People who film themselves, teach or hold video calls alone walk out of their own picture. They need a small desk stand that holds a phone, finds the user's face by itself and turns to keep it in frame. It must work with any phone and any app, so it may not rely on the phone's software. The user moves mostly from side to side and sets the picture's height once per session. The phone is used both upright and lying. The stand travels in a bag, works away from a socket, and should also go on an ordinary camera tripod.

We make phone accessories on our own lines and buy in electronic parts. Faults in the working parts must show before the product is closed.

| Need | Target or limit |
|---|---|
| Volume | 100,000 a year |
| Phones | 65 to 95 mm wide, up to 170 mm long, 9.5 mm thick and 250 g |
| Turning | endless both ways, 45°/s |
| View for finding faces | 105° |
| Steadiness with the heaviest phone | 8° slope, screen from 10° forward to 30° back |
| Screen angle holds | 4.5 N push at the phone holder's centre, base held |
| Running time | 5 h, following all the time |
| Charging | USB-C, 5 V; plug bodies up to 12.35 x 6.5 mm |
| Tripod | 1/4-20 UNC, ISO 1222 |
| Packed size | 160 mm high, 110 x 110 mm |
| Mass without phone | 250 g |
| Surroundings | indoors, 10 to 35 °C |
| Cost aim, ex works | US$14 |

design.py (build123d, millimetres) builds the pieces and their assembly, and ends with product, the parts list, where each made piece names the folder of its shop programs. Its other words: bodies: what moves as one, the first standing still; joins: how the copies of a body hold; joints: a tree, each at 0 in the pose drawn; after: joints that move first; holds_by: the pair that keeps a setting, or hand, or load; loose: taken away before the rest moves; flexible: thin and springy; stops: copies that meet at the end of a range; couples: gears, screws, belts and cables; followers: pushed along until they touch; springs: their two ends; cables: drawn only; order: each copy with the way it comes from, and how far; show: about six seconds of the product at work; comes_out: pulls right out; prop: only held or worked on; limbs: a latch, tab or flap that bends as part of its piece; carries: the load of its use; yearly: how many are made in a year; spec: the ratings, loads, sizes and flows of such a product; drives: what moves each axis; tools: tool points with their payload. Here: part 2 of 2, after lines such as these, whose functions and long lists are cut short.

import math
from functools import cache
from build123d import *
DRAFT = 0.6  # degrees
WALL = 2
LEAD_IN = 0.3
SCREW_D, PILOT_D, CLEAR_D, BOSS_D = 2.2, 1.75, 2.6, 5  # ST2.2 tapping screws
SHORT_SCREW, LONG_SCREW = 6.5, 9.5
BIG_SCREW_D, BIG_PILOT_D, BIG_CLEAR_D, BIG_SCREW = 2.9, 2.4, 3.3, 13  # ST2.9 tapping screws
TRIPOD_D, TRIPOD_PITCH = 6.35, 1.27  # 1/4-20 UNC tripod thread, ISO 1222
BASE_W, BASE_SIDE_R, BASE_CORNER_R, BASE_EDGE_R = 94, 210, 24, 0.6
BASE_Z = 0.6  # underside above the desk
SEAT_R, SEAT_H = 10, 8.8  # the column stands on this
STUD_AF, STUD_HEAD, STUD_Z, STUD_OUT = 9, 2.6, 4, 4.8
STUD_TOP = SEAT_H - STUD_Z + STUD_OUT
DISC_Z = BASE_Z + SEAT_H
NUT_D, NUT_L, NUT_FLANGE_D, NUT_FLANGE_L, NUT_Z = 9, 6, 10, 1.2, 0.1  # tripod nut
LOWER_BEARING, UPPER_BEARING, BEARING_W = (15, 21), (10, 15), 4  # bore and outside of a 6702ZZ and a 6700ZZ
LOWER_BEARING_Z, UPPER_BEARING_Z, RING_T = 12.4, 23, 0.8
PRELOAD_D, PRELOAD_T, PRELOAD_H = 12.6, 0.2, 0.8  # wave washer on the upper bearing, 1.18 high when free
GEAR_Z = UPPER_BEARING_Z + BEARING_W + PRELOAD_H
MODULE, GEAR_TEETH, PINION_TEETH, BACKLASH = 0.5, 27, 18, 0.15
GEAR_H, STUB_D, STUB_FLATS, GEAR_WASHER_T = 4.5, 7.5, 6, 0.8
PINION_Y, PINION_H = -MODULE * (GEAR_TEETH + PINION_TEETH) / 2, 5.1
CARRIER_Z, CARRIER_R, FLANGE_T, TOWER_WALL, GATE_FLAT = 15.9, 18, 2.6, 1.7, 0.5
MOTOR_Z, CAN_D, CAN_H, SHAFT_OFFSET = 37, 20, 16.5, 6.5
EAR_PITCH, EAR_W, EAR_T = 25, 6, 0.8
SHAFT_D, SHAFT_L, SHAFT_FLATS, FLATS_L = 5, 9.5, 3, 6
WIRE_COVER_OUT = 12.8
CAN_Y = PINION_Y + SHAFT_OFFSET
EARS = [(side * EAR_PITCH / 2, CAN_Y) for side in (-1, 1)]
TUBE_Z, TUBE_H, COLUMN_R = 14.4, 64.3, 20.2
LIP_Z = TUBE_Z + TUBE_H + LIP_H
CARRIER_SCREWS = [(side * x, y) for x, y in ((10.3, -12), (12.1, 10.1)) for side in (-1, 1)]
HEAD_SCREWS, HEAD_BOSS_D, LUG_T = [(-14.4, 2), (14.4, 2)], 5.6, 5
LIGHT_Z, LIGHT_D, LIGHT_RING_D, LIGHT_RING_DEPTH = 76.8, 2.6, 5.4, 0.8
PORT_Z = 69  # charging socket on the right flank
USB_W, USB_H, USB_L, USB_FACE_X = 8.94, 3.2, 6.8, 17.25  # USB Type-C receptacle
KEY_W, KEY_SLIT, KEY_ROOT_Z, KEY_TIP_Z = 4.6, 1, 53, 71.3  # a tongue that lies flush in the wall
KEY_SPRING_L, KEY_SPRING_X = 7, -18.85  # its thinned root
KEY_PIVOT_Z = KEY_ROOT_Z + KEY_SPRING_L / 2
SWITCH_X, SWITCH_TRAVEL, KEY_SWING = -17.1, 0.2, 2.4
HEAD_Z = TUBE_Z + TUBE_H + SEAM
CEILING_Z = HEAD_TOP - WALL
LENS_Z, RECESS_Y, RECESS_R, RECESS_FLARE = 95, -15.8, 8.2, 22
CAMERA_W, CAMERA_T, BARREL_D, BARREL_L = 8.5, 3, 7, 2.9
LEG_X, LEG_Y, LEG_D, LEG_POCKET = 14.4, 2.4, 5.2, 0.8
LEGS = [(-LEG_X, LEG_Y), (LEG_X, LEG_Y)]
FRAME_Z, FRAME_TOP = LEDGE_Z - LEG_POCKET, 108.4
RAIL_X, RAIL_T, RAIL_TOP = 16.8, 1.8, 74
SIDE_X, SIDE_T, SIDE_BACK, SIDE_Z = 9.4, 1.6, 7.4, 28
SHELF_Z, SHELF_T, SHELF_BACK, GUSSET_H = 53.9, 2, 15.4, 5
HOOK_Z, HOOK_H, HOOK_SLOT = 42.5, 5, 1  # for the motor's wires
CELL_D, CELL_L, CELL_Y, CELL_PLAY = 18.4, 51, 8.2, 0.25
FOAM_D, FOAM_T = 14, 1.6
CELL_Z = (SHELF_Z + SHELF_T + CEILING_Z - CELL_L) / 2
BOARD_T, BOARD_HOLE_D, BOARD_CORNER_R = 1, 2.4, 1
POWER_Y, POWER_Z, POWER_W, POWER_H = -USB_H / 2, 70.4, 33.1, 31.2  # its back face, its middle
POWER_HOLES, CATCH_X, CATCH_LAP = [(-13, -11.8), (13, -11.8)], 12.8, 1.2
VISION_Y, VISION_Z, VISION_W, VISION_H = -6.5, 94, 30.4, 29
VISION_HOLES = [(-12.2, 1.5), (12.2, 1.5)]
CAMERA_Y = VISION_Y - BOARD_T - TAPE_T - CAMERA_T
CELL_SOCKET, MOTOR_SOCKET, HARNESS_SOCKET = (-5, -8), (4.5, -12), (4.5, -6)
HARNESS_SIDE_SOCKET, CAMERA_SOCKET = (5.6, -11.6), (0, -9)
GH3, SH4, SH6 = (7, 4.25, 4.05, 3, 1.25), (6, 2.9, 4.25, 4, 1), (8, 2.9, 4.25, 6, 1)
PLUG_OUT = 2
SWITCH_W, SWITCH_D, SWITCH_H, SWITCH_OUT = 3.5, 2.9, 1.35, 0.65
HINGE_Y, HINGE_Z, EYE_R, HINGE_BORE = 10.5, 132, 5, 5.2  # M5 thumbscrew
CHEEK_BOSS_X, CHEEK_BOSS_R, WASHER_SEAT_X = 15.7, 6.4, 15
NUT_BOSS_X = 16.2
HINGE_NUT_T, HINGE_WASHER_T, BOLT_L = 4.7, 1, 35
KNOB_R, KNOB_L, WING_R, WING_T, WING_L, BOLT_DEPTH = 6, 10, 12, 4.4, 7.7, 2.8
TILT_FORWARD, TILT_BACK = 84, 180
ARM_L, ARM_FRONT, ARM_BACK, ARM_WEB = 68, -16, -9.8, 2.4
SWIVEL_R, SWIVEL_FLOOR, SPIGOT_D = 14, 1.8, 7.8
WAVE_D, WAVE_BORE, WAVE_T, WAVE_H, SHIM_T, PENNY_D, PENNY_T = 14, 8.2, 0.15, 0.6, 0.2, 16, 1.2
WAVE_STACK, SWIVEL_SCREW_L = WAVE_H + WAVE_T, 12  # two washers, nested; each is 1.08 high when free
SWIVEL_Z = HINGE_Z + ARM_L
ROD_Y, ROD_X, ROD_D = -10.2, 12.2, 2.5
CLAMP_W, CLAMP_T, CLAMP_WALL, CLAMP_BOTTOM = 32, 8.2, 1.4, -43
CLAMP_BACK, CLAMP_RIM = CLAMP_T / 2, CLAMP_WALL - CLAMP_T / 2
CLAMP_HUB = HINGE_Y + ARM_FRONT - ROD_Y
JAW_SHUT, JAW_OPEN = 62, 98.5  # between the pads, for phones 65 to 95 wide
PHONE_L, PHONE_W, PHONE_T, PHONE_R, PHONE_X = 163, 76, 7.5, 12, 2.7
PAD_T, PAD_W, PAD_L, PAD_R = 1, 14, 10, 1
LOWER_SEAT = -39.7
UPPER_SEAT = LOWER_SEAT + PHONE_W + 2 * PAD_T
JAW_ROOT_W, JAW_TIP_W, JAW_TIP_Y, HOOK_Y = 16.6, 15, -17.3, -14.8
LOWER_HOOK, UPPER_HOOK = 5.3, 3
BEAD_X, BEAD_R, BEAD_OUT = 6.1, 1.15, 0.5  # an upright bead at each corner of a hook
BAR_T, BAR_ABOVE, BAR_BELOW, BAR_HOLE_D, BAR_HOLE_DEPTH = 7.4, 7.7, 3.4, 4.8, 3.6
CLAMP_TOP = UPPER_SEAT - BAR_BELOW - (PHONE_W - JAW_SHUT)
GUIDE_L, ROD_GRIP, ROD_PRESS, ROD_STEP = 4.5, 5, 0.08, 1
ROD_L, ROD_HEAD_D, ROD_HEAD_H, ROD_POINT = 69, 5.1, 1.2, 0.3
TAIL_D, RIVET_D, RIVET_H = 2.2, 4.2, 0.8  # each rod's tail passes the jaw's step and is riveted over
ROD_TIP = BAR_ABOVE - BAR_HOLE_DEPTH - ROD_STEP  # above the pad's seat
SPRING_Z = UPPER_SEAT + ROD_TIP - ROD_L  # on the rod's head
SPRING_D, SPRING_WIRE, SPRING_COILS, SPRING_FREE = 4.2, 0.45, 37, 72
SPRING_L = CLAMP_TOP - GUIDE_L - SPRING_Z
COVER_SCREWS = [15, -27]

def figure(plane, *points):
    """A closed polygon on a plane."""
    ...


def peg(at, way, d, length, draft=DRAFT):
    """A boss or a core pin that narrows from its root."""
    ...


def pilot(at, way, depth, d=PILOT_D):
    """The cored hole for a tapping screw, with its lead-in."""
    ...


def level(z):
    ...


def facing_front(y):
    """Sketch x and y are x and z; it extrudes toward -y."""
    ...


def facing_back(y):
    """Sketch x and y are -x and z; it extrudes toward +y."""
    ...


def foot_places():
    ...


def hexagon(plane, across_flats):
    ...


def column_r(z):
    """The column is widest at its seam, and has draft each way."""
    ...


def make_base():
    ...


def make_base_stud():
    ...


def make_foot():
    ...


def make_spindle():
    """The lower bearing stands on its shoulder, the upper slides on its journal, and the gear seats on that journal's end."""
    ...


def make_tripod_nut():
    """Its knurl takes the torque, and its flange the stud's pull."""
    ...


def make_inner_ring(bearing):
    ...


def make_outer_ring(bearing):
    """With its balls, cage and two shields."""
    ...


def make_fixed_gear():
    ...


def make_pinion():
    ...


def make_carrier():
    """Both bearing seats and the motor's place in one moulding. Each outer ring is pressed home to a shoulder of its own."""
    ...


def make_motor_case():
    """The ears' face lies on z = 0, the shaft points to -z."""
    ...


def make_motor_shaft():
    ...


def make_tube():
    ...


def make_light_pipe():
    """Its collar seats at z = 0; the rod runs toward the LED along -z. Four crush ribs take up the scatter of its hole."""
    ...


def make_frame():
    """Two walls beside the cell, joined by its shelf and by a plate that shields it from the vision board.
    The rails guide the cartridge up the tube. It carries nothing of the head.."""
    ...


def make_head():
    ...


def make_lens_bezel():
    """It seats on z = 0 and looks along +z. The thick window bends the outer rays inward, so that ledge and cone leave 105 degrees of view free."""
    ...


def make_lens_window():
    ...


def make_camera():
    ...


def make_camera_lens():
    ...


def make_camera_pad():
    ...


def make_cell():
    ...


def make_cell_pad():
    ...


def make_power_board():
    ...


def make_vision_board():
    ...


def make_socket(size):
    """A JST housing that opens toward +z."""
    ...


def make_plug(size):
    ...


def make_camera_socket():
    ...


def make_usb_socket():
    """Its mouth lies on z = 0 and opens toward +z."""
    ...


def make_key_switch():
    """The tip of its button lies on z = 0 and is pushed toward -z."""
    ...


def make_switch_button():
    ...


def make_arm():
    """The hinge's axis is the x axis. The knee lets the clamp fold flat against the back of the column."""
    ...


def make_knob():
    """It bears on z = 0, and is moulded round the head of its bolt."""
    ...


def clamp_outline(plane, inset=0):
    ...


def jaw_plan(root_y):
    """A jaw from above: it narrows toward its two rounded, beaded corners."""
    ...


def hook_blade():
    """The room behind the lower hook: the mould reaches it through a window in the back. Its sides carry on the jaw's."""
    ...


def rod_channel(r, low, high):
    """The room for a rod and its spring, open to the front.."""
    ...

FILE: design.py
def make_clamp_body():
    """A tray, open to the front, with the fixed jaw at its foot and the swivel's spigot on its back."""
    floor, guide = CLAMP_BACK - CLAMP_WALL, CLAMP_TOP - GUIDE_L
    stop, front = SPRING_Z + JAW_OPEN - PHONE_W, JAW_TIP_Y - BEAD_OUT - 0.1  # the rods' heads meet a step at the stop
    with BuildPart() as jaw:
        extrude(figure(Plane.YZ, (CLAMP_RIM, CLAMP_BOTTOM), (CLAMP_RIM, LOWER_SEAT), (HOOK_Y, LOWER_SEAT), (HOOK_Y, LOWER_SEAT + LOWER_HOOK),
                       (front, LOWER_SEAT + LOWER_HOOK - 0.1), (front, LOWER_SEAT - 0.3), (HOOK_Y + 1, LOWER_SEAT - 2.4)), amount=JAW_ROOT_W, both=True)
        extrude(jaw_plan(CLAMP_RIM), amount=2 * CLAMP_BOTTOM, mode=Mode.INTERSECT)
    channels = [rod_channel(floor, CLAMP_BOTTOM - 1, stop), rod_channel(SPRING_D / 2 + 0.15, stop - 1, guide)]  # rods and springs come in through the foot
    with BuildPart() as body:
        extrude(clamp_outline(facing_back(CLAMP_RIM)), amount=CLAMP_BACK - CLAMP_RIM, taper=DRAFT)
        fillet(body.faces().sort_by(Axis.Y)[-1].edges(), 1)
        for side in (-1, 1):
            with Locations((side * ROD_X, 0, 0)):
                add(channels, mode=Mode.SUBTRACT)
            add(peg((side * ROD_X, 0, CLAMP_TOP), (0, 0, -1), ROD_D + 0.3, GUIDE_L + 1, 0), mode=Mode.SUBTRACT)
            add(peg((side * ROD_X, 0, CLAMP_TOP), (0, 0, -1), ROD_D + 0.8, 0.4, 45), mode=Mode.SUBTRACT)
        with BuildSketch(facing_back(CLAMP_RIM)):
            with Locations((0, CLAMP_TOP - 1.8)):
                RectangleRounded(16, CLAMP_TOP - 1.8 - LOWER_SEAT - 1, 1, align=(Align.CENTER, Align.MAX))
        extrude(amount=floor - CLAMP_RIM, taper=1, mode=Mode.SUBTRACT)
        for z in COVER_SCREWS:
            add(peg((0, floor, z), (0, -1, 0), BOSS_D - 0.4, floor - CLAMP_RIM))
            add(pilot((0, CLAMP_RIM, z), (0, 1, 0), floor - CLAMP_RIM + 0.3), mode=Mode.SUBTRACT)
        extrude(hexagon(facing_front(floor), 10), amount=2.9)
        extrude(hexagon(facing_front(floor), 7.1), amount=2.9, mode=Mode.SUBTRACT)  # traps the swivel's nut
        add(peg((0, CLAMP_BACK, 0), (0, 1, 0), 20, CLAMP_HUB - CLAMP_BACK, 10))
        add(peg((0, CLAMP_HUB, 0), (0, 1, 0), SPIGOT_D, SWIVEL_FLOOR + SHIM_T + WAVE_STACK, 0))
        chamfer(body.edges().sort_by(Axis.Y)[-1], LEAD_IN)
        add(peg((0, floor, 0), (0, 1, 0), 4.2, 6, -1), mode=Mode.SUBTRACT)
        add(jaw.part)
        add(hook_blade(), mode=Mode.SUBTRACT)
    return body.part


def make_clamp_cover():
    front = CLAMP_RIM - CLAMP_WALL
    with BuildPart() as cover:
        extrude(clamp_outline(facing_front(CLAMP_RIM), inset=0.2), amount=CLAMP_WALL)
        chamfer(cover.faces().sort_by(Axis.Y)[0].edges(), 0.4)
        with Locations((0, CLAMP_RIM, LOWER_SEAT + 0.2)):
            Box(JAW_ROOT_W + 0.4, 10, 10, align=(Align.CENTER, Align.CENTER, Align.MAX), mode=Mode.SUBTRACT)
        with BuildSketch(facing_back(CLAMP_RIM)):  # ribs that set it in the tray
            with Locations((0, -5)):
                with GridLocations(14.4, 0, 2, 1):
                    Rectangle(1.3, 44)
        extrude(amount=1.2)
        for z in COVER_SCREWS:
            add(peg((0, front, z), (0, 1, 0), CLEAR_D, CLAMP_WALL, 0), mode=Mode.SUBTRACT)
            add(peg((0, front, z), (0, 1, 0), 4.4, 1.05, 45), mode=Mode.SUBTRACT)
        add(peg((0, front, 0), (0, 1, 0), 5, CLAMP_WALL, 0), mode=Mode.SUBTRACT)  # the swivel screw's tip ends in here
    return cover.part


def make_sliding_jaw():
    """The pad's seat lies on z = 0."""
    front = JAW_TIP_Y - BEAD_OUT - 0.1
    with BuildPart() as lip:
        extrude(figure(Plane.YZ, (-2, 0), (-2, 3), (front, 1.9), (front, -UPPER_HOOK), (HOOK_Y - 0.5, -UPPER_HOOK), (HOOK_Y, -PAD_T - 0.6), (HOOK_Y, 0)), amount=JAW_ROOT_W, both=True)
        extrude(jaw_plan(-2), amount=5, both=True, mode=Mode.INTERSECT)
    with BuildPart() as jaw:
        with BuildSketch():
            SlotCenterToCenter(2 * ROD_X, BAR_T)
        extrude(amount=BAR_ABOVE, taper=DRAFT)
        extrude(jaw.faces().sort_by(Axis.Z)[0], amount=BAR_BELOW, taper=DRAFT)
        fillet(jaw.edges().group_by(Axis.Z)[-1], 0.4)
        add(lip.part)
        with BuildSketch(level(-BAR_BELOW)):  # cored out from below
            with GridLocations(9.6, 0, 2, 1):
                RectangleRounded(8.4, BAR_T - 3.6, 0.8)
        extrude(amount=BAR_BELOW + BAR_ABOVE - WALL, taper=1, mode=Mode.SUBTRACT)
        for x in (-ROD_X, ROD_X):  # each rod is pressed in from below, up to a step under its hole
            add(peg((x, 0, BAR_ABOVE), (0, 0, -1), BAR_HOLE_D, BAR_HOLE_DEPTH, 1), mode=Mode.SUBTRACT)
            add(peg((x, 0, -BAR_BELOW), (0, 0, 1), ROD_D + 0.8, BAR_BELOW + ROD_TIP - ROD_GRIP, 15), mode=Mode.SUBTRACT)
            add(peg((x, 0, -BAR_BELOW), (0, 0, 1), ROD_D - ROD_PRESS, BAR_BELOW + ROD_TIP, 0), mode=Mode.SUBTRACT)
            add(peg((x, 0, ROD_TIP), (0, 0, 1), TAIL_D, ROD_STEP, 0), mode=Mode.SUBTRACT)
    return jaw.part


def make_guide_rod():
    """Its spring stands on the head, at z = 0. The knurled tip sets the jaw square, and the riveted tail holds it when it snaps shut.."""
    r, head, tail, rivet, floor = ROD_D / 2, ROD_HEAD_D / 2, TAIL_D / 2, RIVET_D / 2, ROD_L + ROD_STEP
    with BuildPart() as rod:
        revolve(figure(Plane.XZ, (0, -ROD_HEAD_H), (head - 0.3, -ROD_HEAD_H), (head, 0.3 - ROD_HEAD_H), (head, 0), (r, 0), (r, ROD_L - ROD_POINT),
                       (tail, ROD_L), (tail, floor), (rivet, floor), (rivet, floor + RIVET_H / 2), (r, floor + RIVET_H), (0, floor + RIVET_H)), Axis.Z)
    return rod.part


def make_jaw_spring():
    return ring(SPRING_D, SPRING_D - 2 * SPRING_WIRE, SPRING_L)


def make_jaw_pad():
    with BuildPart() as pad:
        with BuildSketch():
            RectangleRounded(PAD_W, PAD_L, PAD_R)
        extrude(amount=PAD_T)
    return pad.part


# ================================================================ the phone that it holds
def phone_screen(plane):
    with BuildSketch(plane) as sketch:
        RectangleRounded(PHONE_L - 6, PHONE_W - 6, PHONE_R - 3)
        with Locations((PHONE_L / 2, 0)):
            RectangleRounded(17, 35, 3.5, mode=Mode.SUBTRACT)
    return sketch.sketch


def make_phone():
    """The screen lies in z = 0 and faces +z."""
    with BuildPart() as phone:
        with BuildSketch():
            RectangleRounded(PHONE_L, PHONE_W, PHONE_R)
        extrude(amount=-PHONE_T)
        fillet(phone.edges().filter_by(Plane.XY), 0.5)
        extrude(phone_screen(Plane.XY), amount=-0.6, mode=Mode.SUBTRACT)
        with BuildSketch():
            with Locations((PHONE_L / 2 - 5.7, 0)):
                SlotOverall(9, 1.4, rotation=90)
            with Locations((PHONE_L / 2 - 5.7, -8.3)):
                Circle(1.3)
        extrude(amount=-0.4, mode=Mode.SUBTRACT)
        with BuildSketch(facing_back(PHONE_W / 2)):
            with Locations((-31, -PHONE_T / 2)):
                SlotOverall(20, 2.6)
        extrude(amount=0.5)
    return phone.part


def make_phone_screen():
    with BuildPart() as screen:
        extrude(phone_screen(Plane.XY), amount=-0.6)
    return screen.part


# ================================================================ standard parts
def ring(outside, bore, thickness):
    with BuildPart() as washer:
        Cylinder(outside / 2, thickness, align=(Align.CENTER, Align.CENTER, Align.MIN))
        Hole(bore / 2)
    return washer.part


def make_nut(across_flats, d, thickness):
    with BuildPart() as nut:
        extrude(hexagon(Plane.XY, across_flats), amount=thickness)
        Hole(d / 2)
    return nut.part


def make_lock_nut():
    with BuildPart() as nut:
        extrude(hexagon(Plane.XY, 7), amount=3.2)
        add(peg((0, 0, 3.2), (0, 0, 1), 6.6, 1.8, 15))
        Hole(2)
    return nut.part


def cross_recess(z, span):
    with BuildSketch(level(z)) as sketch:
        Rectangle(span, span / 4)
        Rectangle(span / 4, span)
    return sketch.sketch


def make_tapping_screw(d, length):
    head_r, head_h = 0.95 * d, 0.83 * d
    with BuildPart() as screw:
        revolve(figure(Plane.XZ, (0, -length), (0.1 * d, -length), (d / 2, 0.8 * d - length), (d / 2, 0), (head_r, 0), (head_r, 0.58 * head_h), (0.66 * head_r, head_h), (0, head_h)), Axis.Z)
        extrude(cross_recess(head_h, d), amount=-0.6 * head_h, mode=Mode.SUBTRACT)
    return screw.part


def make_cover_screw():
    r = SCREW_D / 2
    with BuildPart() as screw:
        revolve(figure(Plane.XZ, (0, -SHORT_SCREW), (0.2, -SHORT_SCREW), (r, 1.7 - SHORT_SCREW), (r, -1), (r + 1, 0), (0, 0)), Axis.Z)
        extrude(cross_recess(0, 2), amount=-0.8, mode=Mode.SUBTRACT)
    return screw.part


@cache
def make_hinge_bolt():
    with BuildPart() as bolt:
        revolve(figure(Plane.XZ, (0, -BOLT_L), (1.9, -BOLT_L), (2.5, 0.6 - BOLT_L), (2.5, 0), (0, 0)), Axis.Z)
        extrude(hexagon(Plane.XY, 8), amount=3.5)
    return bolt.part


def make_swivel_screw():
    with BuildPart() as screw:
        revolve(figure(Plane.XZ, (0, -SWIVEL_SCREW_L), (1.55, -SWIVEL_SCREW_L), (2, 0.5 - SWIVEL_SCREW_L), (2, 0), (3.8, 0), (3.8, 0.35), (3.3, 1.1), (1.7, 2.2), (0, 2.2)), Axis.Z)
        extrude(hexagon(level(2.2), 2.5), amount=-1.3, mode=Mode.SUBTRACT)
    return screw.part


def three_waves(radius, rise):
    turns = [math.radians(angle) for angle in range(0, 360, 10)]
    return Edge.make_spline([(radius * math.cos(a), radius * math.sin(a), rise * (1 + math.cos(3 * a)) / 2) for a in turns], periodic=True)


def make_wave_washer(outside, bore, thickness, height):
    """At its working height."""
    with BuildPart() as washer:
        extrude(Face.make_surface_from_curves(*(three_waves(d / 2, height - thickness) for d in (bore, outside))), amount=thickness, dir=(0, 0, 1))
    return washer.part


# ================================================================ places
def toward(at, z_dir, x_dir=(1, 0, 0)):
    return Plane(origin=at, x_dir=x_dir, z_dir=z_dir).location


FRONT, BACK, LEFT, RIGHT, UP, DOWN = (0, -1, 0), (0, 1, 0), (-1, 0, 0), (1, 0, 0), (0, 0, 1), (0, 0, -1)
POWER, VISION = toward((0, POWER_Y, POWER_Z), FRONT), toward((0, VISION_Y, VISION_Z), FRONT)
CLAMP = Pos(0, ROD_Y, SWIVEL_Z)
MOTOR = Pos(0, PINION_Y, MOTOR_Z)
AT_CELL_SOCKET, AT_MOTOR_SOCKET, AT_HARNESS_SOCKET = (POWER * Pos(u, v, BOARD_T) for u, v in (CELL_SOCKET, MOTOR_SOCKET, HARNESS_SOCKET))
AT_SIDE_SOCKET = toward((HARNESS_SIDE_SOCKET[0], VISION_Y + SH6[1] / 2, VISION_Z + HARNESS_SIDE_SOCKET[1] + SH6[2] / 2), DOWN)
AT_SWITCH = toward((SWITCH_X, POWER_Y + SWITCH_H / 2, PORT_Z), LEFT, UP)
AT_PHONE = CLAMP * toward((PHONE_X, HOOK_Y, LOWER_SEAT + PAD_T + PHONE_W / 2), FRONT)
KNOB_X = WASHER_SEAT_X + HINGE_WASHER_T
PAD_Y = HOOK_Y + 0.3 + PAD_L / 2
WAVE_Y = CLAMP_HUB + SWIVEL_FLOOR + SHIM_T


def wire_ends(place, size):
    """Where each wire leaves a plug."""
    return [tuple((place * Pos((k - (size[3] - 1) / 2) * size[4], 0, size[2] + PLUG_OUT)).position) for k in range(size[3])]


def wire(d, colour, *points):
    return {"d": d, "finish": f"{colour} pvc", "through": [["column", list(at), list(way)] for at, way in points]}


def motor_wires():
    """Cut to length, they pass one above the other through the frame's hook, and over the can to their plug."""
    for k, (end, colour) in enumerate(zip(wire_ends(AT_MOTOR_SOCKET, SH4), ("blue", "yellow", "orange", "pink"))):
        z, slot, over = HOOK_Z + 3.9 - 0.7 * k, SIDE_X - HOOK_SLOT / 2, MOTOR_Z + CAN_H + 1.2
        yield wire(0.6, colour, ((k - 1.5, CAN_Y + WIRE_COVER_OUT, z), BACK), ((k / 2 + 3.7, 11.8, z), RIGHT), ((slot, SIDE_BACK, z), FRONT), ((slot, LEG_Y, z), FRONT),
                   ((10.7, -2 - 0.3 * k, z + 1), (0.2, -1, 0.6)), ((11, -4.2 - 0.7 * k, over - 3), UP), ((8, -5 - 0.8 * k, over), (-1, -0.2, 0)),
                   ((end[0], -10, over), FRONT), ((end[0], -12, (over + end[2]) / 2), UP), (end, BACK))


def cell_wires():
    """They run straight through the notch in the power board, and turn up into their plug."""
    for (x, y, z), colour in zip(wire_ends(AT_CELL_SOCKET, GH3), ("white", "black", "red")):
        low = CELL_Z + 0.6
        yield wire(0.8, colour, ((x, CELL_Y - math.sqrt(CELL_D**2 / 4 - x**2), low), FRONT), ((x, y - 0.3, low), FRONT), ((x, y - 2.7, (low + z) / 2), UP), ((x, y, z), BACK))


def harness_wires():
    for start, end, colour in zip(wire_ends(AT_SIDE_SOCKET, SH6), wire_ends(AT_HARNESS_SOCKET, SH6), ("red", "black", "white", "green", "yellow", "black")):
        yield wire(0.6, colour, (start, DOWN), ((end[0], -11.8, end[2] + 3), DOWN), (end, BACK))


def camera_ribbon():
    """It is latched into the open socket first; then the camera is turned up over the socket and stuck on its pad.
    The fold turns its lens side to the board, where the socket has its contacts."""
    mouth, slot, bend = VISION_Z + CAMERA_SOCKET[1] - 2.8, VISION_Y - BOARD_T - 1, 1
    points = [((CAMERA_Y + CAMERA_T - 0.2, LENS_Z - CAMERA_W / 2), DOWN), ((slot - 2 * bend, mouth + 4.6), DOWN), ((slot - 2 * bend, mouth - 1), DOWN),
              ((slot - bend, mouth - 1 - bend), BACK), ((slot, mouth - 1), UP), ((slot, mouth), UP)]
    return {**wire(0.3, "amber", *(((0, *at), way) for at, way in points)), "finish": "amber plastic"}


if __name__ == "__main__":
    foot, pad, cell_pad, rod, spring = make_foot(), make_jaw_pad(), make_cell_pad(), make_guide_rod(), make_jaw_spring()
    harness_plug, cover_screw, wave_washer = make_plug(SH6), make_cover_screw(), make_wave_washer(WAVE_D, WAVE_BORE, WAVE_T, WAVE_H)
    short_screw, long_screw, big_screw = make_tapping_screw(SCREW_D, SHORT_SCREW), make_tapping_screw(SCREW_D, LONG_SCREW), make_tapping_screw(BIG_SCREW_D, BIG_SCREW)
    rods = [CLAMP * Pos(side * ROD_X, 0, 0) for side in (-1, 1)]
    assembly = Compound(children=[
        Pos(0, 0, BASE_Z) * make_base(),  # Base-1
        Pos(0, 0, BASE_Z + STUD_Z) * make_base_stud(),  # Base stud-1
        *[place * foot for place in foot_places()],  # Foot
        Pos(0, 0, DISC_Z) * make_spindle(),  # Spindle-1
        Pos(0, 0, DISC_Z + NUT_Z) * make_tripod_nut(),  # Tripod nut-1
        Pos(0, 0, LOWER_BEARING_Z) * make_inner_ring(LOWER_BEARING),  # Lower bearing inner ring-1
        Pos(0, 0, LOWER_BEARING_Z) * make_outer_ring(LOWER_BEARING),  # Lower bearing outer ring-1
        Pos(0, 0, UPPER_BEARING_Z) * make_inner_ring(UPPER_BEARING),  # Upper bearing inner ring-1
        Pos(0, 0, UPPER_BEARING_Z) * make_outer_ring(UPPER_BEARING),  # Upper bearing outer ring-1
        Pos(0, 0, GEAR_Z - PRELOAD_H) * make_wave_washer(PRELOAD_D, UPPER_BEARING[0], PRELOAD_T, PRELOAD_H),  # Preload washer-1
        Pos(0, 0, GEAR_Z) * make_fixed_gear(),  # Fixed gear-1
        Pos(0, 0, GEAR_Z + GEAR_H) * ring(9, 3.2, GEAR_WASHER_T),  # Gear washer-1
        Pos(0, 0, GEAR_Z + GEAR_H + GEAR_WASHER_T) * big_screw,  # Gear screw-1
        Pos(0, 0, CARRIER_Z) * make_carrier(),  # Carrier-1
        MOTOR * make_motor_case(),  # Pan motor-1
        MOTOR * Rot(0, 0, 5) * make_motor_shaft(),  # Pan motor shaft-1
        MOTOR * Pos(0, 0, FLATS_L - SHAFT_L - PINION_H) * Rot(0, 0, 5) * make_pinion(),  # Pinion-1
        *[Pos(x, y, MOTOR_Z + EAR_T) * short_screw for x, y in EARS],  # Motor screw
        Pos(0, 0, TUBE_Z) * make_tube(),  # Tube-1
        *[toward((x, y, CARRIER_Z), DOWN) * long_screw for x, y in CARRIER_SCREWS],  # Carrier screw
        toward((0, LIGHT_RING_DEPTH - column_r(LIGHT_Z), LIGHT_Z), FRONT) * make_light_pipe(),  # Light pipe-1
        Pos(0, 0, FRAME_Z) * make_frame(),  # Frame-1
        *[toward((x, y, CARRIER_Z), DOWN) * long_screw for x, y in LEGS],  # Frame screw
        Pos(0, CELL_Y, CELL_Z) * make_cell(),  # Cell-1
        *[Pos(0, CELL_Y, z) * cell_pad for z in (SHELF_Z + SHELF_T, CEILING_Z - FOAM_T)],  # Cell pad
        POWER * make_power_board(),  # Power board-1
        toward((USB_FACE_X, 0, PORT_Z), RIGHT, UP) * make_usb_socket(),  # USB-C socket-1
        AT_SWITCH * make_key_switch(),  # Key switch-1
        AT_SWITCH * make_switch_button(),  # Key switch button-1
        AT_CELL_SOCKET * make_socket(GH3),  # Cell socket-1
        AT_CELL_SOCKET * make_plug(GH3),  # Cell plug-1
        AT_MOTOR_SOCKET * make_socket(SH4),  # Motor socket-1
        AT_MOTOR_SOCKET * make_plug(SH4),  # Motor plug-1
        AT_HARNESS_SOCKET * make_socket(SH6),  # Harness socket-1
        *[place * harness_plug for place in (AT_HARNESS_SOCKET, AT_SIDE_SOCKET)],  # Harness plug
        VISION * make_vision_board(),  # Vision board-1
        AT_SIDE_SOCKET * make_socket(SH6),  # Harness side socket-1
        VISION * Pos(*CAMERA_SOCKET, BOARD_T) * make_camera_socket(),  # Camera socket-1
        *[board * Pos(u, v, BOARD_T) * short_screw for board, holes in ((POWER, POWER_HOLES), (VISION, VISION_HOLES)) for u, v in holes],  # Board screw
        Pos(0, 0, HEAD_Z) * make_head(),  # Head-1
        *[toward((x, y, LIP_Z - LUG_T), DOWN) * big_screw for x, y in HEAD_SCREWS],  # Head screw
        toward((0, RECESS_Y, LENS_Z), FRONT) * make_lens_bezel(),  # Lens bezel-1
        toward((0, RECESS_Y, LENS_Z), FRONT) * make_lens_window(),  # Lens window-1
        toward((0, VISION_Y - BOARD_T, LENS_Z), FRONT) * make_camera_pad(),  # Camera pad-1
        toward((0, CAMERA_Y, LENS_Z), FRONT) * make_camera(),  # Camera-1
        toward((0, CAMERA_Y - BARREL_L + 0.8, LENS_Z), FRONT) * make_camera_lens(),  # Camera lens-1
        Pos(0, HINGE_Y, HINGE_Z) * make_arm(),  # Arm-1
        toward((-NUT_BOSS_X, HINGE_Y, HINGE_Z), RIGHT, BACK) * make_nut(8, 5, HINGE_NUT_T),  # Hinge nut-1
        toward((WASHER_SEAT_X, HINGE_Y, HINGE_Z), RIGHT, UP) * ring(10, 5.3, HINGE_WASHER_T),  # Hinge washer-1
        toward((KNOB_X, HINGE_Y, HINGE_Z), RIGHT, UP) * make_knob(),  # Knob-1
        toward((KNOB_X + BOLT_DEPTH, HINGE_Y, HINGE_Z), RIGHT, UP) * make_hinge_bolt(),  # Hinge bolt-1
        CLAMP * make_clamp_body(),  # Clamp body-1
        CLAMP * toward((0, CLAMP_BACK - CLAMP_WALL, 0), FRONT) * make_lock_nut(),  # Swivel nut-1
        CLAMP * toward((0, WAVE_Y - SHIM_T, 0), BACK) * ring(WAVE_D, 8, SHIM_T),  # Swivel shim-1
        *[CLAMP * toward((0, y, 0), BACK) * wave_washer for y in (WAVE_Y, WAVE_Y + WAVE_T)],  # Wave washer
        CLAMP * toward((0, WAVE_Y + WAVE_STACK, 0), BACK) * ring(PENNY_D, 4.3, PENNY_T),  # Swivel washer-1
        CLAMP * toward((0, WAVE_Y + WAVE_STACK + PENNY_T, 0), BACK) * make_swivel_screw(),  # Swivel screw-1
        CLAMP * make_clamp_cover(),  # Clamp cover-1
        *[CLAMP * toward((0, CLAMP_RIM - CLAMP_WALL + 0.1, z), FRONT) * cover_screw for z in COVER_SCREWS],  # Cover screw
        CLAMP * Pos(0, 0, UPPER_SEAT) * make_sliding_jaw(),  # Sliding jaw-1
        *[place * Pos(0, 0, SPRING_Z) * rod for place in rods],  # Guide rod
        *[place * Pos(0, 0, SPRING_Z) * spring for place in rods],  # Jaw spring
        *[CLAMP * Pos(0, PAD_Y, z) * pad for z in (LOWER_SEAT, UPPER_SEAT - PAD_T)],  # Jaw pad
        AT_PHONE * make_phone(),  # Phone-1
        AT_PHONE * make_phone_screen(),  # Phone screen-1
    ])


def copies(name, count=2):
    return [f"{name}-{k + 1}" for k in range(count)]


def made(name, material, finish, **more):
    return {name: {"folder": name.lower().replace(" ", "_"), "material": material, "finish": finish, **more}}


def put(names, way=None, travel=None, **more):
    return {"put": [names] if isinstance(names, str) else names, **({"from": list(way), "travel": travel} if way else {}), **more}


def group(name, *steps):
    return {"group": name, "steps": list(steps)}


BLACK = "#1d1d24 plastic"
STEPPER = "geared stepper motor 20BYJ46, bipolar, 5 V, 60 ohm, 1:64 gearbox with slip clutch, 0.029 N m"
LARGE_BEARING, SMALL_BEARING = "ball bearing 6702ZZ, 15 x 21 x 4", "ball bearing 6700ZZ, 10 x 15 x 4"
CAMERA = "camera module OV2640, 2 megapixels, 105 degree lens, 24-way flat cable with its contacts on the lens side, 25 long overall"
SWITCH = "side-push tactile switch EVQ-P7A01P, 3.5 x 2.9, 2.2 N"
PHONE = "smartphone, 163 x 76 x 7.5"

product = {
    "name": "Q1 AI face-tracking phone stand (desktop pan robot)",
    "yearly": 100000,
    "pieces": {
        **made("Base", "ABS", BLACK),
        **made("Base stud", "cold-heading steel C10C", "nickel",
               threads=[{"male": True, "d": TRIPOD_D, "pitch": TRIPOD_PITCH, "from": [0, 0, STUD_TOP], "to": [0, 0, SEAT_H - STUD_Z]}]),
        **made("Foot", "rubber EPDM", "black rubber"),
        **made("Spindle", "PA6-GF30", BLACK),
        **made("Fixed gear", "PA6", "white plastic"),
        **made("Pinion", "acetal (POM)", "white plastic"),
        **made("Carrier", "ABS", BLACK),
        **made("Tube", "ABS", BLACK),
        **made("Light pipe", "PC", "#30e040 plastic"),
        **made("Frame", "ABS", BLACK),
        **made("Cell pad", "foam", "dark grey foam"),
        **made("Camera pad", "foam", "dark grey foam"),
        **made("Power board", "FR4", "green"),
        **made("Vision board", "FR4", "green"),
        **made("Head", "PC-ABS", BLACK),
        **made("Lens bezel", "ABS", BLACK),
        **made("Lens window", "PC", "clear"),
        **made("Arm", "PC-ABS", BLACK),
        **made("Knob", "ABS", BLACK),
        **made("Clamp body", "PC-ABS", BLACK),
        **made("Clamp cover", "ABS", BLACK),
        **made("Sliding jaw", "PC-ABS", BLACK),
        **made("Guide rod", "cold-heading steel C10C", "blackened steel", set=True),
        **made("Jaw spring", "spring steel", "steel"),
        **made("Jaw pad", "rubber EPDM", "black rubber"),
        "Tripod nut": {"bought": "knurled brass moulding insert 1/4-20 UNC, flanged, 9 x 6", "material": "brass", "finish": "brass", "grams": 1.8,
                       "threads": [{"male": False, "d": TRIPOD_D, "pitch": TRIPOD_PITCH, "from": [0, 0, 0], "to": [0, 0, NUT_L]}]},
        "Lower bearing inner ring": {"bought": LARGE_BEARING, "material": "bearing steel", "finish": "steel", "grams": 1.2},
        "Lower bearing outer ring": {"bought": LARGE_BEARING, "material": "bearing steel", "finish": "steel", "grams": 2.2},
        "Upper bearing inner ring": {"bought": SMALL_BEARING, "material": "bearing steel", "finish": "steel", "grams": 0.7},
        "Upper bearing outer ring": {"bought": SMALL_BEARING, "material": "bearing steel", "finish": "steel", "grams": 1.2},
        "Preload washer": {"bought": "wave spring washer for bearing 624, 12.6 x 10 x 0.2, 15 N", "material": "spring steel", "finish": "bright steel", "grams": 0.072, "flexible": True},
        "Pan motor": {"bought": STEPPER, "material": "steel", "finish": "zinc steel", "grams": 24},
        "Pan motor shaft": {"bought": STEPPER, "material": "brass", "finish": "brass", "grams": 2},
        "Cell": {"bought": "lithium-ion cell 18500, 3.7 V, 1.8 Ah, 18.4 x 51 with protection board, thermistor and leads", "material": "steel can", "finish": "blue plastic", "grams": 36},
        "USB-C socket": {"bought": "USB-C receptacle USB4125, 6 pins, 5 V 3 A", "material": "stainless steel", "finish": "steel", "grams": 0.6},
        "Key switch": {"bought": SWITCH, "material": "PA6", "finish": "steel", "grams": 0.03},
        "Key switch button": {"bought": SWITCH, "material": "PA6", "finish": "black plastic", "grams": 0.01},
        **{name: {"bought": part, "material": "PA6", "finish": "white plastic", "grams": 0.15} for name, part in {
            "Cell socket": "JST GH socket BM03B-GHS-TBT, 3 ways, 1 A", "Cell plug": "JST GH plug GHR-03V-S, 3 ways, 1 A",
            "Motor socket": "JST SH socket BM04B-SRSS-TB, 4 ways, 1 A", "Motor plug": "JST SH plug SHR-04V-S, 4 ways, 1 A",
            "Harness socket": "JST SH socket BM06B-SRSS-TB, 6 ways, 1 A", "Harness side socket": "JST SH socket SM06B-SRSS-TB, 6 ways, 1 A",
            "Harness plug": "JST SH plug SHR-06V-S, 6 ways, 1 A", "Camera socket": "flat cable socket FH12-24S-0.5SH, 24 ways"}.items()},
        "Camera": {"bought": CAMERA, "material": "PC", "finish": "black plastic", "grams": 0.9},
        "Camera lens": {"bought": CAMERA, "material": "glass", "finish": "#38487a plastic", "grams": 0.015},
        "Gear washer": {"bought": "large washer ISO7093 M3, 9 x 0.8", "material": "mild steel", "finish": "zinc steel", "grams": 0.35},
        "Gear screw": {"bought": "TAPPING 2.9x13"},
        "Motor screw": {"bought": "TAPPING 2.2x6.5"},
        "Board screw": {"bought": "TAPPING 2.2x6.5"},
        "Head screw": {"bought": "TAPPING 2.9x13"},
        "Frame screw": {"bought": "TAPPING 2.2x9.5"},
        "Carrier screw": {"bought": "TAPPING 2.2x9.5"},
        "Cover screw": {"bought": "countersunk tapping screw ISO7050 ST2.2x6.5", "material": "steel", "finish": "blackened steel", "grams": 0.2,
                        "threads": [{"male": True, "d": SCREW_D, "pitch": -0.8, "from": [0, 0, -1], "to": [0, 0, -SHORT_SCREW]}]},
        "Hinge bolt": {"bought": "ISO4017 M5x35"},
        "Hinge nut": {"bought": "ISO4032 M5"},
        "Hinge washer": {"bought": "ISO7089 M5", "finish": "blackened steel"},
        "Swivel screw": {"bought": "ISO7380 M4x12", "finish": "blackened steel"},
        "Swivel nut": {"bought": "ISO10511 M4"},
        "Swivel washer": {"bought": "penny washer M4, 16 x 1.2", "material": "mild steel", "finish": "blackened steel", "grams": 1.75},
        "Wave washer": {"bought": "wave spring washer 8 x 14 x 0.15, for 8 mm shaft, 25 N", "material": "spring steel", "finish": "bright steel", "grams": 0.119, "flexible": True},
        "Swivel shim": {"bought": "shim ring 8 x 14 x 0.2, steel, DIN 988", "material": "steel", "finish": "bright steel", "grams": 0.16},
        "Phone": {"bought": PHONE, "material": "aluminium", "finish": "#7470a8 paint", "grams": 210, "prop": True},
        "Phone screen": {"bought": PHONE, "material": "glass", "finish": "#141c30 plastic", "grams": 15, "prop": True},
    },

    "bodies": {
        "base": ["Base-1"],
        "column": ["Carrier-1", "Lower bearing outer ring-1", "Upper bearing outer ring-1", "Pan motor-1", *copies("Motor screw"), "Tube-1", *copies("Carrier screw", 4),
                   "Light pipe-1", "Frame-1", *copies("Frame screw"), "Cell-1", *copies("Cell pad"), "Power board-1", "USB-C socket-1", "Key switch-1", "Cell socket-1",
                   "Cell plug-1", "Motor socket-1", "Motor plug-1", "Harness socket-1", *copies("Harness plug"), "Vision board-1", "Harness side socket-1", "Camera socket-1",
                   *copies("Board screw", 4), "Head-1", *copies("Head screw"), "Lens bezel-1", "Lens window-1", "Camera pad-1", "Camera-1", "Camera lens-1"],
        "pinion": ["Pan motor shaft-1", "Pinion-1"],
        "button": ["Key switch button-1"],
        "arm": ["Arm-1", "Hinge nut-1", "Hinge washer-1", "Swivel shim-1"],
        "thumbscrew": ["Knob-1", "Hinge bolt-1"],
        "clamp": ["Clamp body-1", "Swivel nut-1", *copies("Wave washer"), "Swivel washer-1", "Swivel screw-1", "Clamp cover-1", *copies("Cover screw"), *copies("Jaw spring"), "Jaw pad-1"],
        "jaw": ["Sliding jaw-1", *copies("Guide rod"), "Jaw pad-2"],
        "phone": ["Phone-1", "Phone screen-1"],
    },
    "joins": [
        ["Base-1", "Base stud-1", "overmould"], ["Spindle-1", "Tripod nut-1", "overmould"], ["Knob-1", "Hinge bolt-1", "overmould"],
        *[[name, "Base-1", "glue"] for name in copies("Foot", 4)],
        ["Pinion-1", "Pan motor shaft-1", "press"],
        ["Lower bearing outer ring-1", "Carrier-1", "press"], ["Upper bearing outer ring-1", "Carrier-1", "press"], ["Light pipe-1", "Tube-1", "press"],
        *[[name, "Sliding jaw-1", join] for name in copies("Guide rod") for join in ("press", "stake")],
        # The pads, like the feet, are self-adhesive; those under cell and camera on both faces.
        ["Cell pad-1", "Frame-1", "glue"], ["Cell-1", "Cell pad-1", "glue"], ["Cell pad-2", "Head-1", "glue"],
        ["Camera pad-1", "Vision board-1", "glue"], ["Camera-1", "Camera pad-1", "glue"], ["Jaw pad-1", "Clamp body-1", "glue"], ["Jaw pad-2", "Sliding jaw-1", "glue"],
        ["Hinge nut-1", "Arm-1", "glue"], ["Lens bezel-1", "Head-1", "glue"], ["Lens window-1", "Lens bezel-1", "glue"],
        ["Camera lens-1", "Camera-1", "glue"],  # the module comes with its lens bonded in the barrel
        *[[f"{name}-1", "Power board-1", "solder"] for name in ("USB-C socket", "Key switch", "Cell socket", "Motor socket", "Harness socket")],
        *[[f"{name}-1", "Vision board-1", "solder"] for name in ("Harness side socket", "Camera socket")],
        # Plugs go in by hand and come out again: the cell's latches, the others hold by friction
        ["Cell plug-1", "Cell socket-1", "press"], ["Motor plug-1", "Motor socket-1", "press"],
        ["Harness plug-1", "Harness socket-1", "press"], ["Harness plug-2", "Harness side socket-1", "press"],
    ],
    "joints": [
        {"name": "pan", "type": "hinge", "on": "base", "moves": "column", "at": [0, 0, LOWER_BEARING_Z], "axis": UP},
        {"name": "pinion", "type": "hinge", "on": "column", "moves": "pinion", "at": [0, PINION_Y, MOTOR_Z], "axis": UP},
        {"name": "button", "type": "slide", "on": "column", "moves": "button", "at": list(AT_SWITCH.position), "axis": RIGHT, "range": [0, SWITCH_TRAVEL]},
        # The thumbscrew squeezes the arm on the head's prongs. With a phone the stand is steady from 10 forward to 35 back, and tips past 75 back;
        # the rest of the range folds it when empty.
        {"name": "tilt", "type": "hinge", "on": "column", "moves": "arm", "at": [0, HINGE_Y, HINGE_Z], "axis": LEFT, "range": [-TILT_FORWARD, TILT_BACK],
         "after": {"thumbscrew": 90}, "holds_by": ["Arm-1", "Head-1"]},
        {"name": "thumbscrew", "type": "screw", "on": "arm", "moves": "thumbscrew", "at": [KNOB_X, HINGE_Y, HINGE_Z], "axis": RIGHT, "pitch": 0.8, "range": [0, 2200], "comes_out": True},
        {"name": "swivel", "type": "hinge", "on": "arm", "moves": "clamp", "at": [0, HINGE_Y + ARM_FRONT, SWIVEL_Z], "axis": FRONT, "after": {"phone": 0},
         "holds_by": ["Wave washer-1", "Swivel shim-1"]},
        {"name": "jaw", "type": "slide", "on": "clamp", "moves": "jaw", "at": [0, ROD_Y, SWIVEL_Z + CLAMP_TOP], "axis": UP,
         "range": [JAW_SHUT - PHONE_W, JAW_OPEN - PHONE_W]},
        {"name": "phone", "type": "slide", "on": "clamp", "moves": "phone", "at": list(AT_PHONE.position), "axis": LEFT, "range": [0, 110], "loose": True},
    ],
    "limbs": [{"name": "key", "of": "Tube-1", "box": [[-COLUMN_R, -KEY_W / 2 - 0.1, KEY_PIVOT_Z - TUBE_Z], [-RAIL_X, KEY_W / 2 + 0.1, KEY_TIP_Z + 0.1 - TUBE_Z]],
               "at": [KEY_SPRING_X + 0.7, 0, KEY_PIVOT_Z], "axis": BACK, "range": [0, KEY_SWING]}],
    "stops": [
        {"joint": "tilt", "at": TILT_BACK, "between": ["Arm-1", "Tube-1"]},
        {"joint": "tilt", "at": -TILT_FORWARD, "between": ["Clamp body-1", "Lens bezel-1"]},
        {"joint": "jaw", "at": JAW_SHUT - PHONE_W, "between": ["Sliding jaw-1", "Clamp body-1"]},
        {"joint": "jaw", "at": JAW_OPEN - PHONE_W, "between": ["Guide rod-1", "Clamp body-1"]},
        {"joint": "button", "at": SWITCH_TRAVEL, "between": ["Key switch button-1", "Key switch-1"]},
    ],
    # The switch's own dome returns its button. With the tongue's 1.1 N, the key takes 3.3 N.
    "followers": [{"joint": "button", "between": ["Key switch button-1", "key"], "toward": -1}],
    # The carrier's forks fix the gears' centres. Damping grease on the teeth keeps the column from swinging through their backlash.
    "couples": [{"follows": "pinion", "drive": "pan", "ratio": GEAR_TEETH / PINION_TEETH, "between": ["Pinion-1", "Fixed gear-1"]}],
    "springs": [{"copy": name, "from": ["jaw", [side * ROD_X, ROD_Y, SWIVEL_Z + SPRING_Z]], "to": ["clamp", [side * ROD_X, ROD_Y, SWIVEL_Z + SPRING_Z + SPRING_L]]}
                for name, side in zip(copies("Jaw spring"), (-1, 1))],
    # The motor's shaft starts with 0.029 N m, gives 0.02 N m at 11 rpm and slips at 0.1 N m; it drives the column through 18:27 gears.
    "drives": [{"joint": "pan", "by": ["Pan motor-1", "Pan motor shaft-1"], "rated": 0.028, "peak": 0.04, "speed": 45, "brake": False}],
    "tools": [{"on": "Clamp body-1", "at": [0, ROD_Y - 8, SWIVEL_Z + LOWER_SEAT], "payload_kg": 0.25}],
    # Rails: VBUS, 5 V 1 A, from the USB-C socket to the SGM41511 switching charger.
    #        VBAT, 3.0 to 4.2 V, charged at 0.7 A, from the protected cell through its three wires (plus, minus, thermistor) and a 1.1 A resettable fuse.
    #        VSYS, 3.0 to 4.3 V, 0.65 A at most, from the charger's power path: from USB while it is plugged in, even with a flat cell, and else from VBAT.
    #        +5V, 0.17 A at most, from the MT3608 boost converter, for the motor alone.
    #        +3V3, 0.19 A (0.35 A in peaks), from the TLV62568 step-down converter on the vision board, and from it the camera's +2V8 and +1V2.
    # Pan motor: the two bridges of a DRV8847, through its four wires. It has no brake and no encoder: the camera closes the loop.
    #        Both windings are fed only while it starts or stops, one while it turns steadily, and none at rest.
    # Draw: vision 0.69 W, a motor that never rests 0.51 W, controller and light 0.04 W; 1.24 W for 5 hours from 6.66 Wh. Charging adds 0.25 W of heat.
    # Camera: the ESP32-S3's camera port, through the flat cable. Harness: VSYS, ground, enable, two serial lines, ground.
    # Key and light: pins of the ATtiny1614 on the power board; a press stops the motor, as does 55 C at the chip, which lies next to the cell.
    # No wire crosses a joint.
    "cables": [*motor_wires(), *cell_wires(), *harness_wires(), camera_ribbon()],
    "order": [
        group("spindle", put("Tripod nut-1"), put("Spindle-1", UP, 8)),
        group("motor", put(["Pan motor-1", "Pan motor shaft-1"]), put("Pinion-1", DOWN, 8)),
        group("drive", put("Carrier-1"), put(["Lower bearing inner ring-1", "Lower bearing outer ring-1"], DOWN, 10),
              put(["Upper bearing inner ring-1", "Upper bearing outer ring-1"], UP, 20), put("@spindle", DOWN, 24), put("Preload washer-1", UP, 15),
              put("Fixed gear-1", UP, 15), put("Gear washer-1", UP, 10), put("Gear screw-1", UP, 20), put("@motor", UP, 15), put(copies("Motor screw"), UP, 25)),
        group("power", put("Power board-1"), put(["Cell socket-1", "Motor socket-1", "Harness socket-1"], FRONT, 8), put("USB-C socket-1", BACK, 8),
              put(["Key switch-1", "Key switch button-1"], BACK, 8)),
        group("vision", put("Vision board-1"), put("Camera socket-1", FRONT, 8), put("Harness side socket-1", BACK, 8), put("Harness plug-2", DOWN, 8),
              put("Camera pad-1", FRONT, 8), put(["Camera-1", "Camera lens-1"], FRONT, 12)),
        group("chassis", put("Frame-1"), put("Cell pad-1", UP, 55), put("Cell-1", UP, 55), put("@power", path=[[0, 0, -CATCH_LAP - 0.3], [0, -15, 0]]),
              put(["Board screw-1", "Board screw-2"], FRONT, 15), put("@vision", FRONT, 15), put(["Board screw-3", "Board screw-4"], FRONT, 15), put("Harness plug-1", FRONT, 10)),
        # The cell is plugged in when no more screws are driven near its leads.
        group("cartridge", put("@drive"), put("@chassis", UP, 40), put(copies("Frame screw"), DOWN, 18), put(["Motor plug-1", "Cell plug-1"], FRONT, 10)),
        group("shell", put("Head-1"), put("Lens bezel-1", FRONT, 10), put("Lens window-1", FRONT, 8), put("Cell pad-2", DOWN, 32), put("Tube-1", DOWN, 10),
              put(copies("Head screw"), DOWN, 80)),
        group("column", put("@shell"), put("@cartridge", DOWN, 100), put(copies("Carrier screw", 4), DOWN, 18), put("Light pipe-1", FRONT, 20)),
        group("jaw", put("Sliding jaw-1"), put("Jaw pad-2", DOWN, 8)),
        # Each spring goes into its covered channel on its rod, and is squeezed only as that rod is pressed into the jaw.
        # The rod then stands on an anvil under its head, and an orbital punch rivets its tail through the jaw's hole.
        *[group(f"rod {k}", put(f"Guide rod-{k}"), put(f"Jaw spring-{k}", UP, 72)) for k in (1, 2)],
        group("clamp", put("Clamp body-1"), put("Swivel nut-1", FRONT, 25), put("Clamp cover-1", path=[[0, -2, 0], [0, 0, 6.5], [0, -20, 0]]),
              put(copies("Cover screw"), FRONT, 20), put("Jaw pad-1", UP, 10), put("@jaw", UP, 10), put("@rod 1", DOWN, 90), put("@rod 2", DOWN, 90),
              put("Arm-1", BACK, 15), put("Swivel shim-1", BACK, 10), *[put(name, BACK, 10) for name in copies("Wave washer")],
              put("Swivel washer-1", BACK, 10), put("Swivel screw-1", BACK, 18), put("Hinge nut-1", LEFT, 8)),
        group("thumbscrew", put("Hinge bolt-1"), put("Knob-1", RIGHT, 12)),
        put("Base stud-1"), put("Base-1", UP, 12), put(copies("Foot", 4), DOWN, 5), put("@column", UP, 10), put("@clamp", UP, 20),
        put("Hinge washer-1", RIGHT, 10), put("@thumbscrew", RIGHT, 36), put(["Phone-1", "Phone screen-1"], LEFT, 110),
    ],
    "show": [
        {"move": {"jaw": 16}, "seconds": 0.4}, {"move": {"jaw": 0}, "seconds": 0.3},
        {"move": {"thumbscrew": 90}, "seconds": 0.2}, {"move": {"tilt": 15}, "seconds": 0.5}, {"move": {"thumbscrew": 0}, "seconds": 0.2},
        {"move": {"key": KEY_SWING}, "seconds": 0.1}, {"move": {"key": 0}, "seconds": 0.1}, {"light": True, "seconds": 0.2},
        {"move": {"pan": 55}, "seconds": 1.3}, {"move": {"pan": -35}, "seconds": 2}, {"move": {"swivel": 90}, "seconds": 0.7}, {"move": {"pan": 20}, "seconds": 1.3},
    ],
    "carries": [{"on": ["Jaw pad-1"], "newtons": 2.5}],
    "spec": {"size": [None, BASE_W, None], "grams": 220, "volts": 3.7, "watts": 1.3, "run_hours": 5, "mates": [["Tripod nut-1", "1/4-20"], ["Base stud-1", "1/4-20"]],
             "loads": [{"on": "Arm-1", "newtons": 4.5, "way": way, "at": [0, HINGE_Y + y, SWIVEL_Z]} for way, y in ((FRONT, ARM_BACK), (BACK, ARM_FRONT))]},  # 0.3 N m at the tilt hinge
}
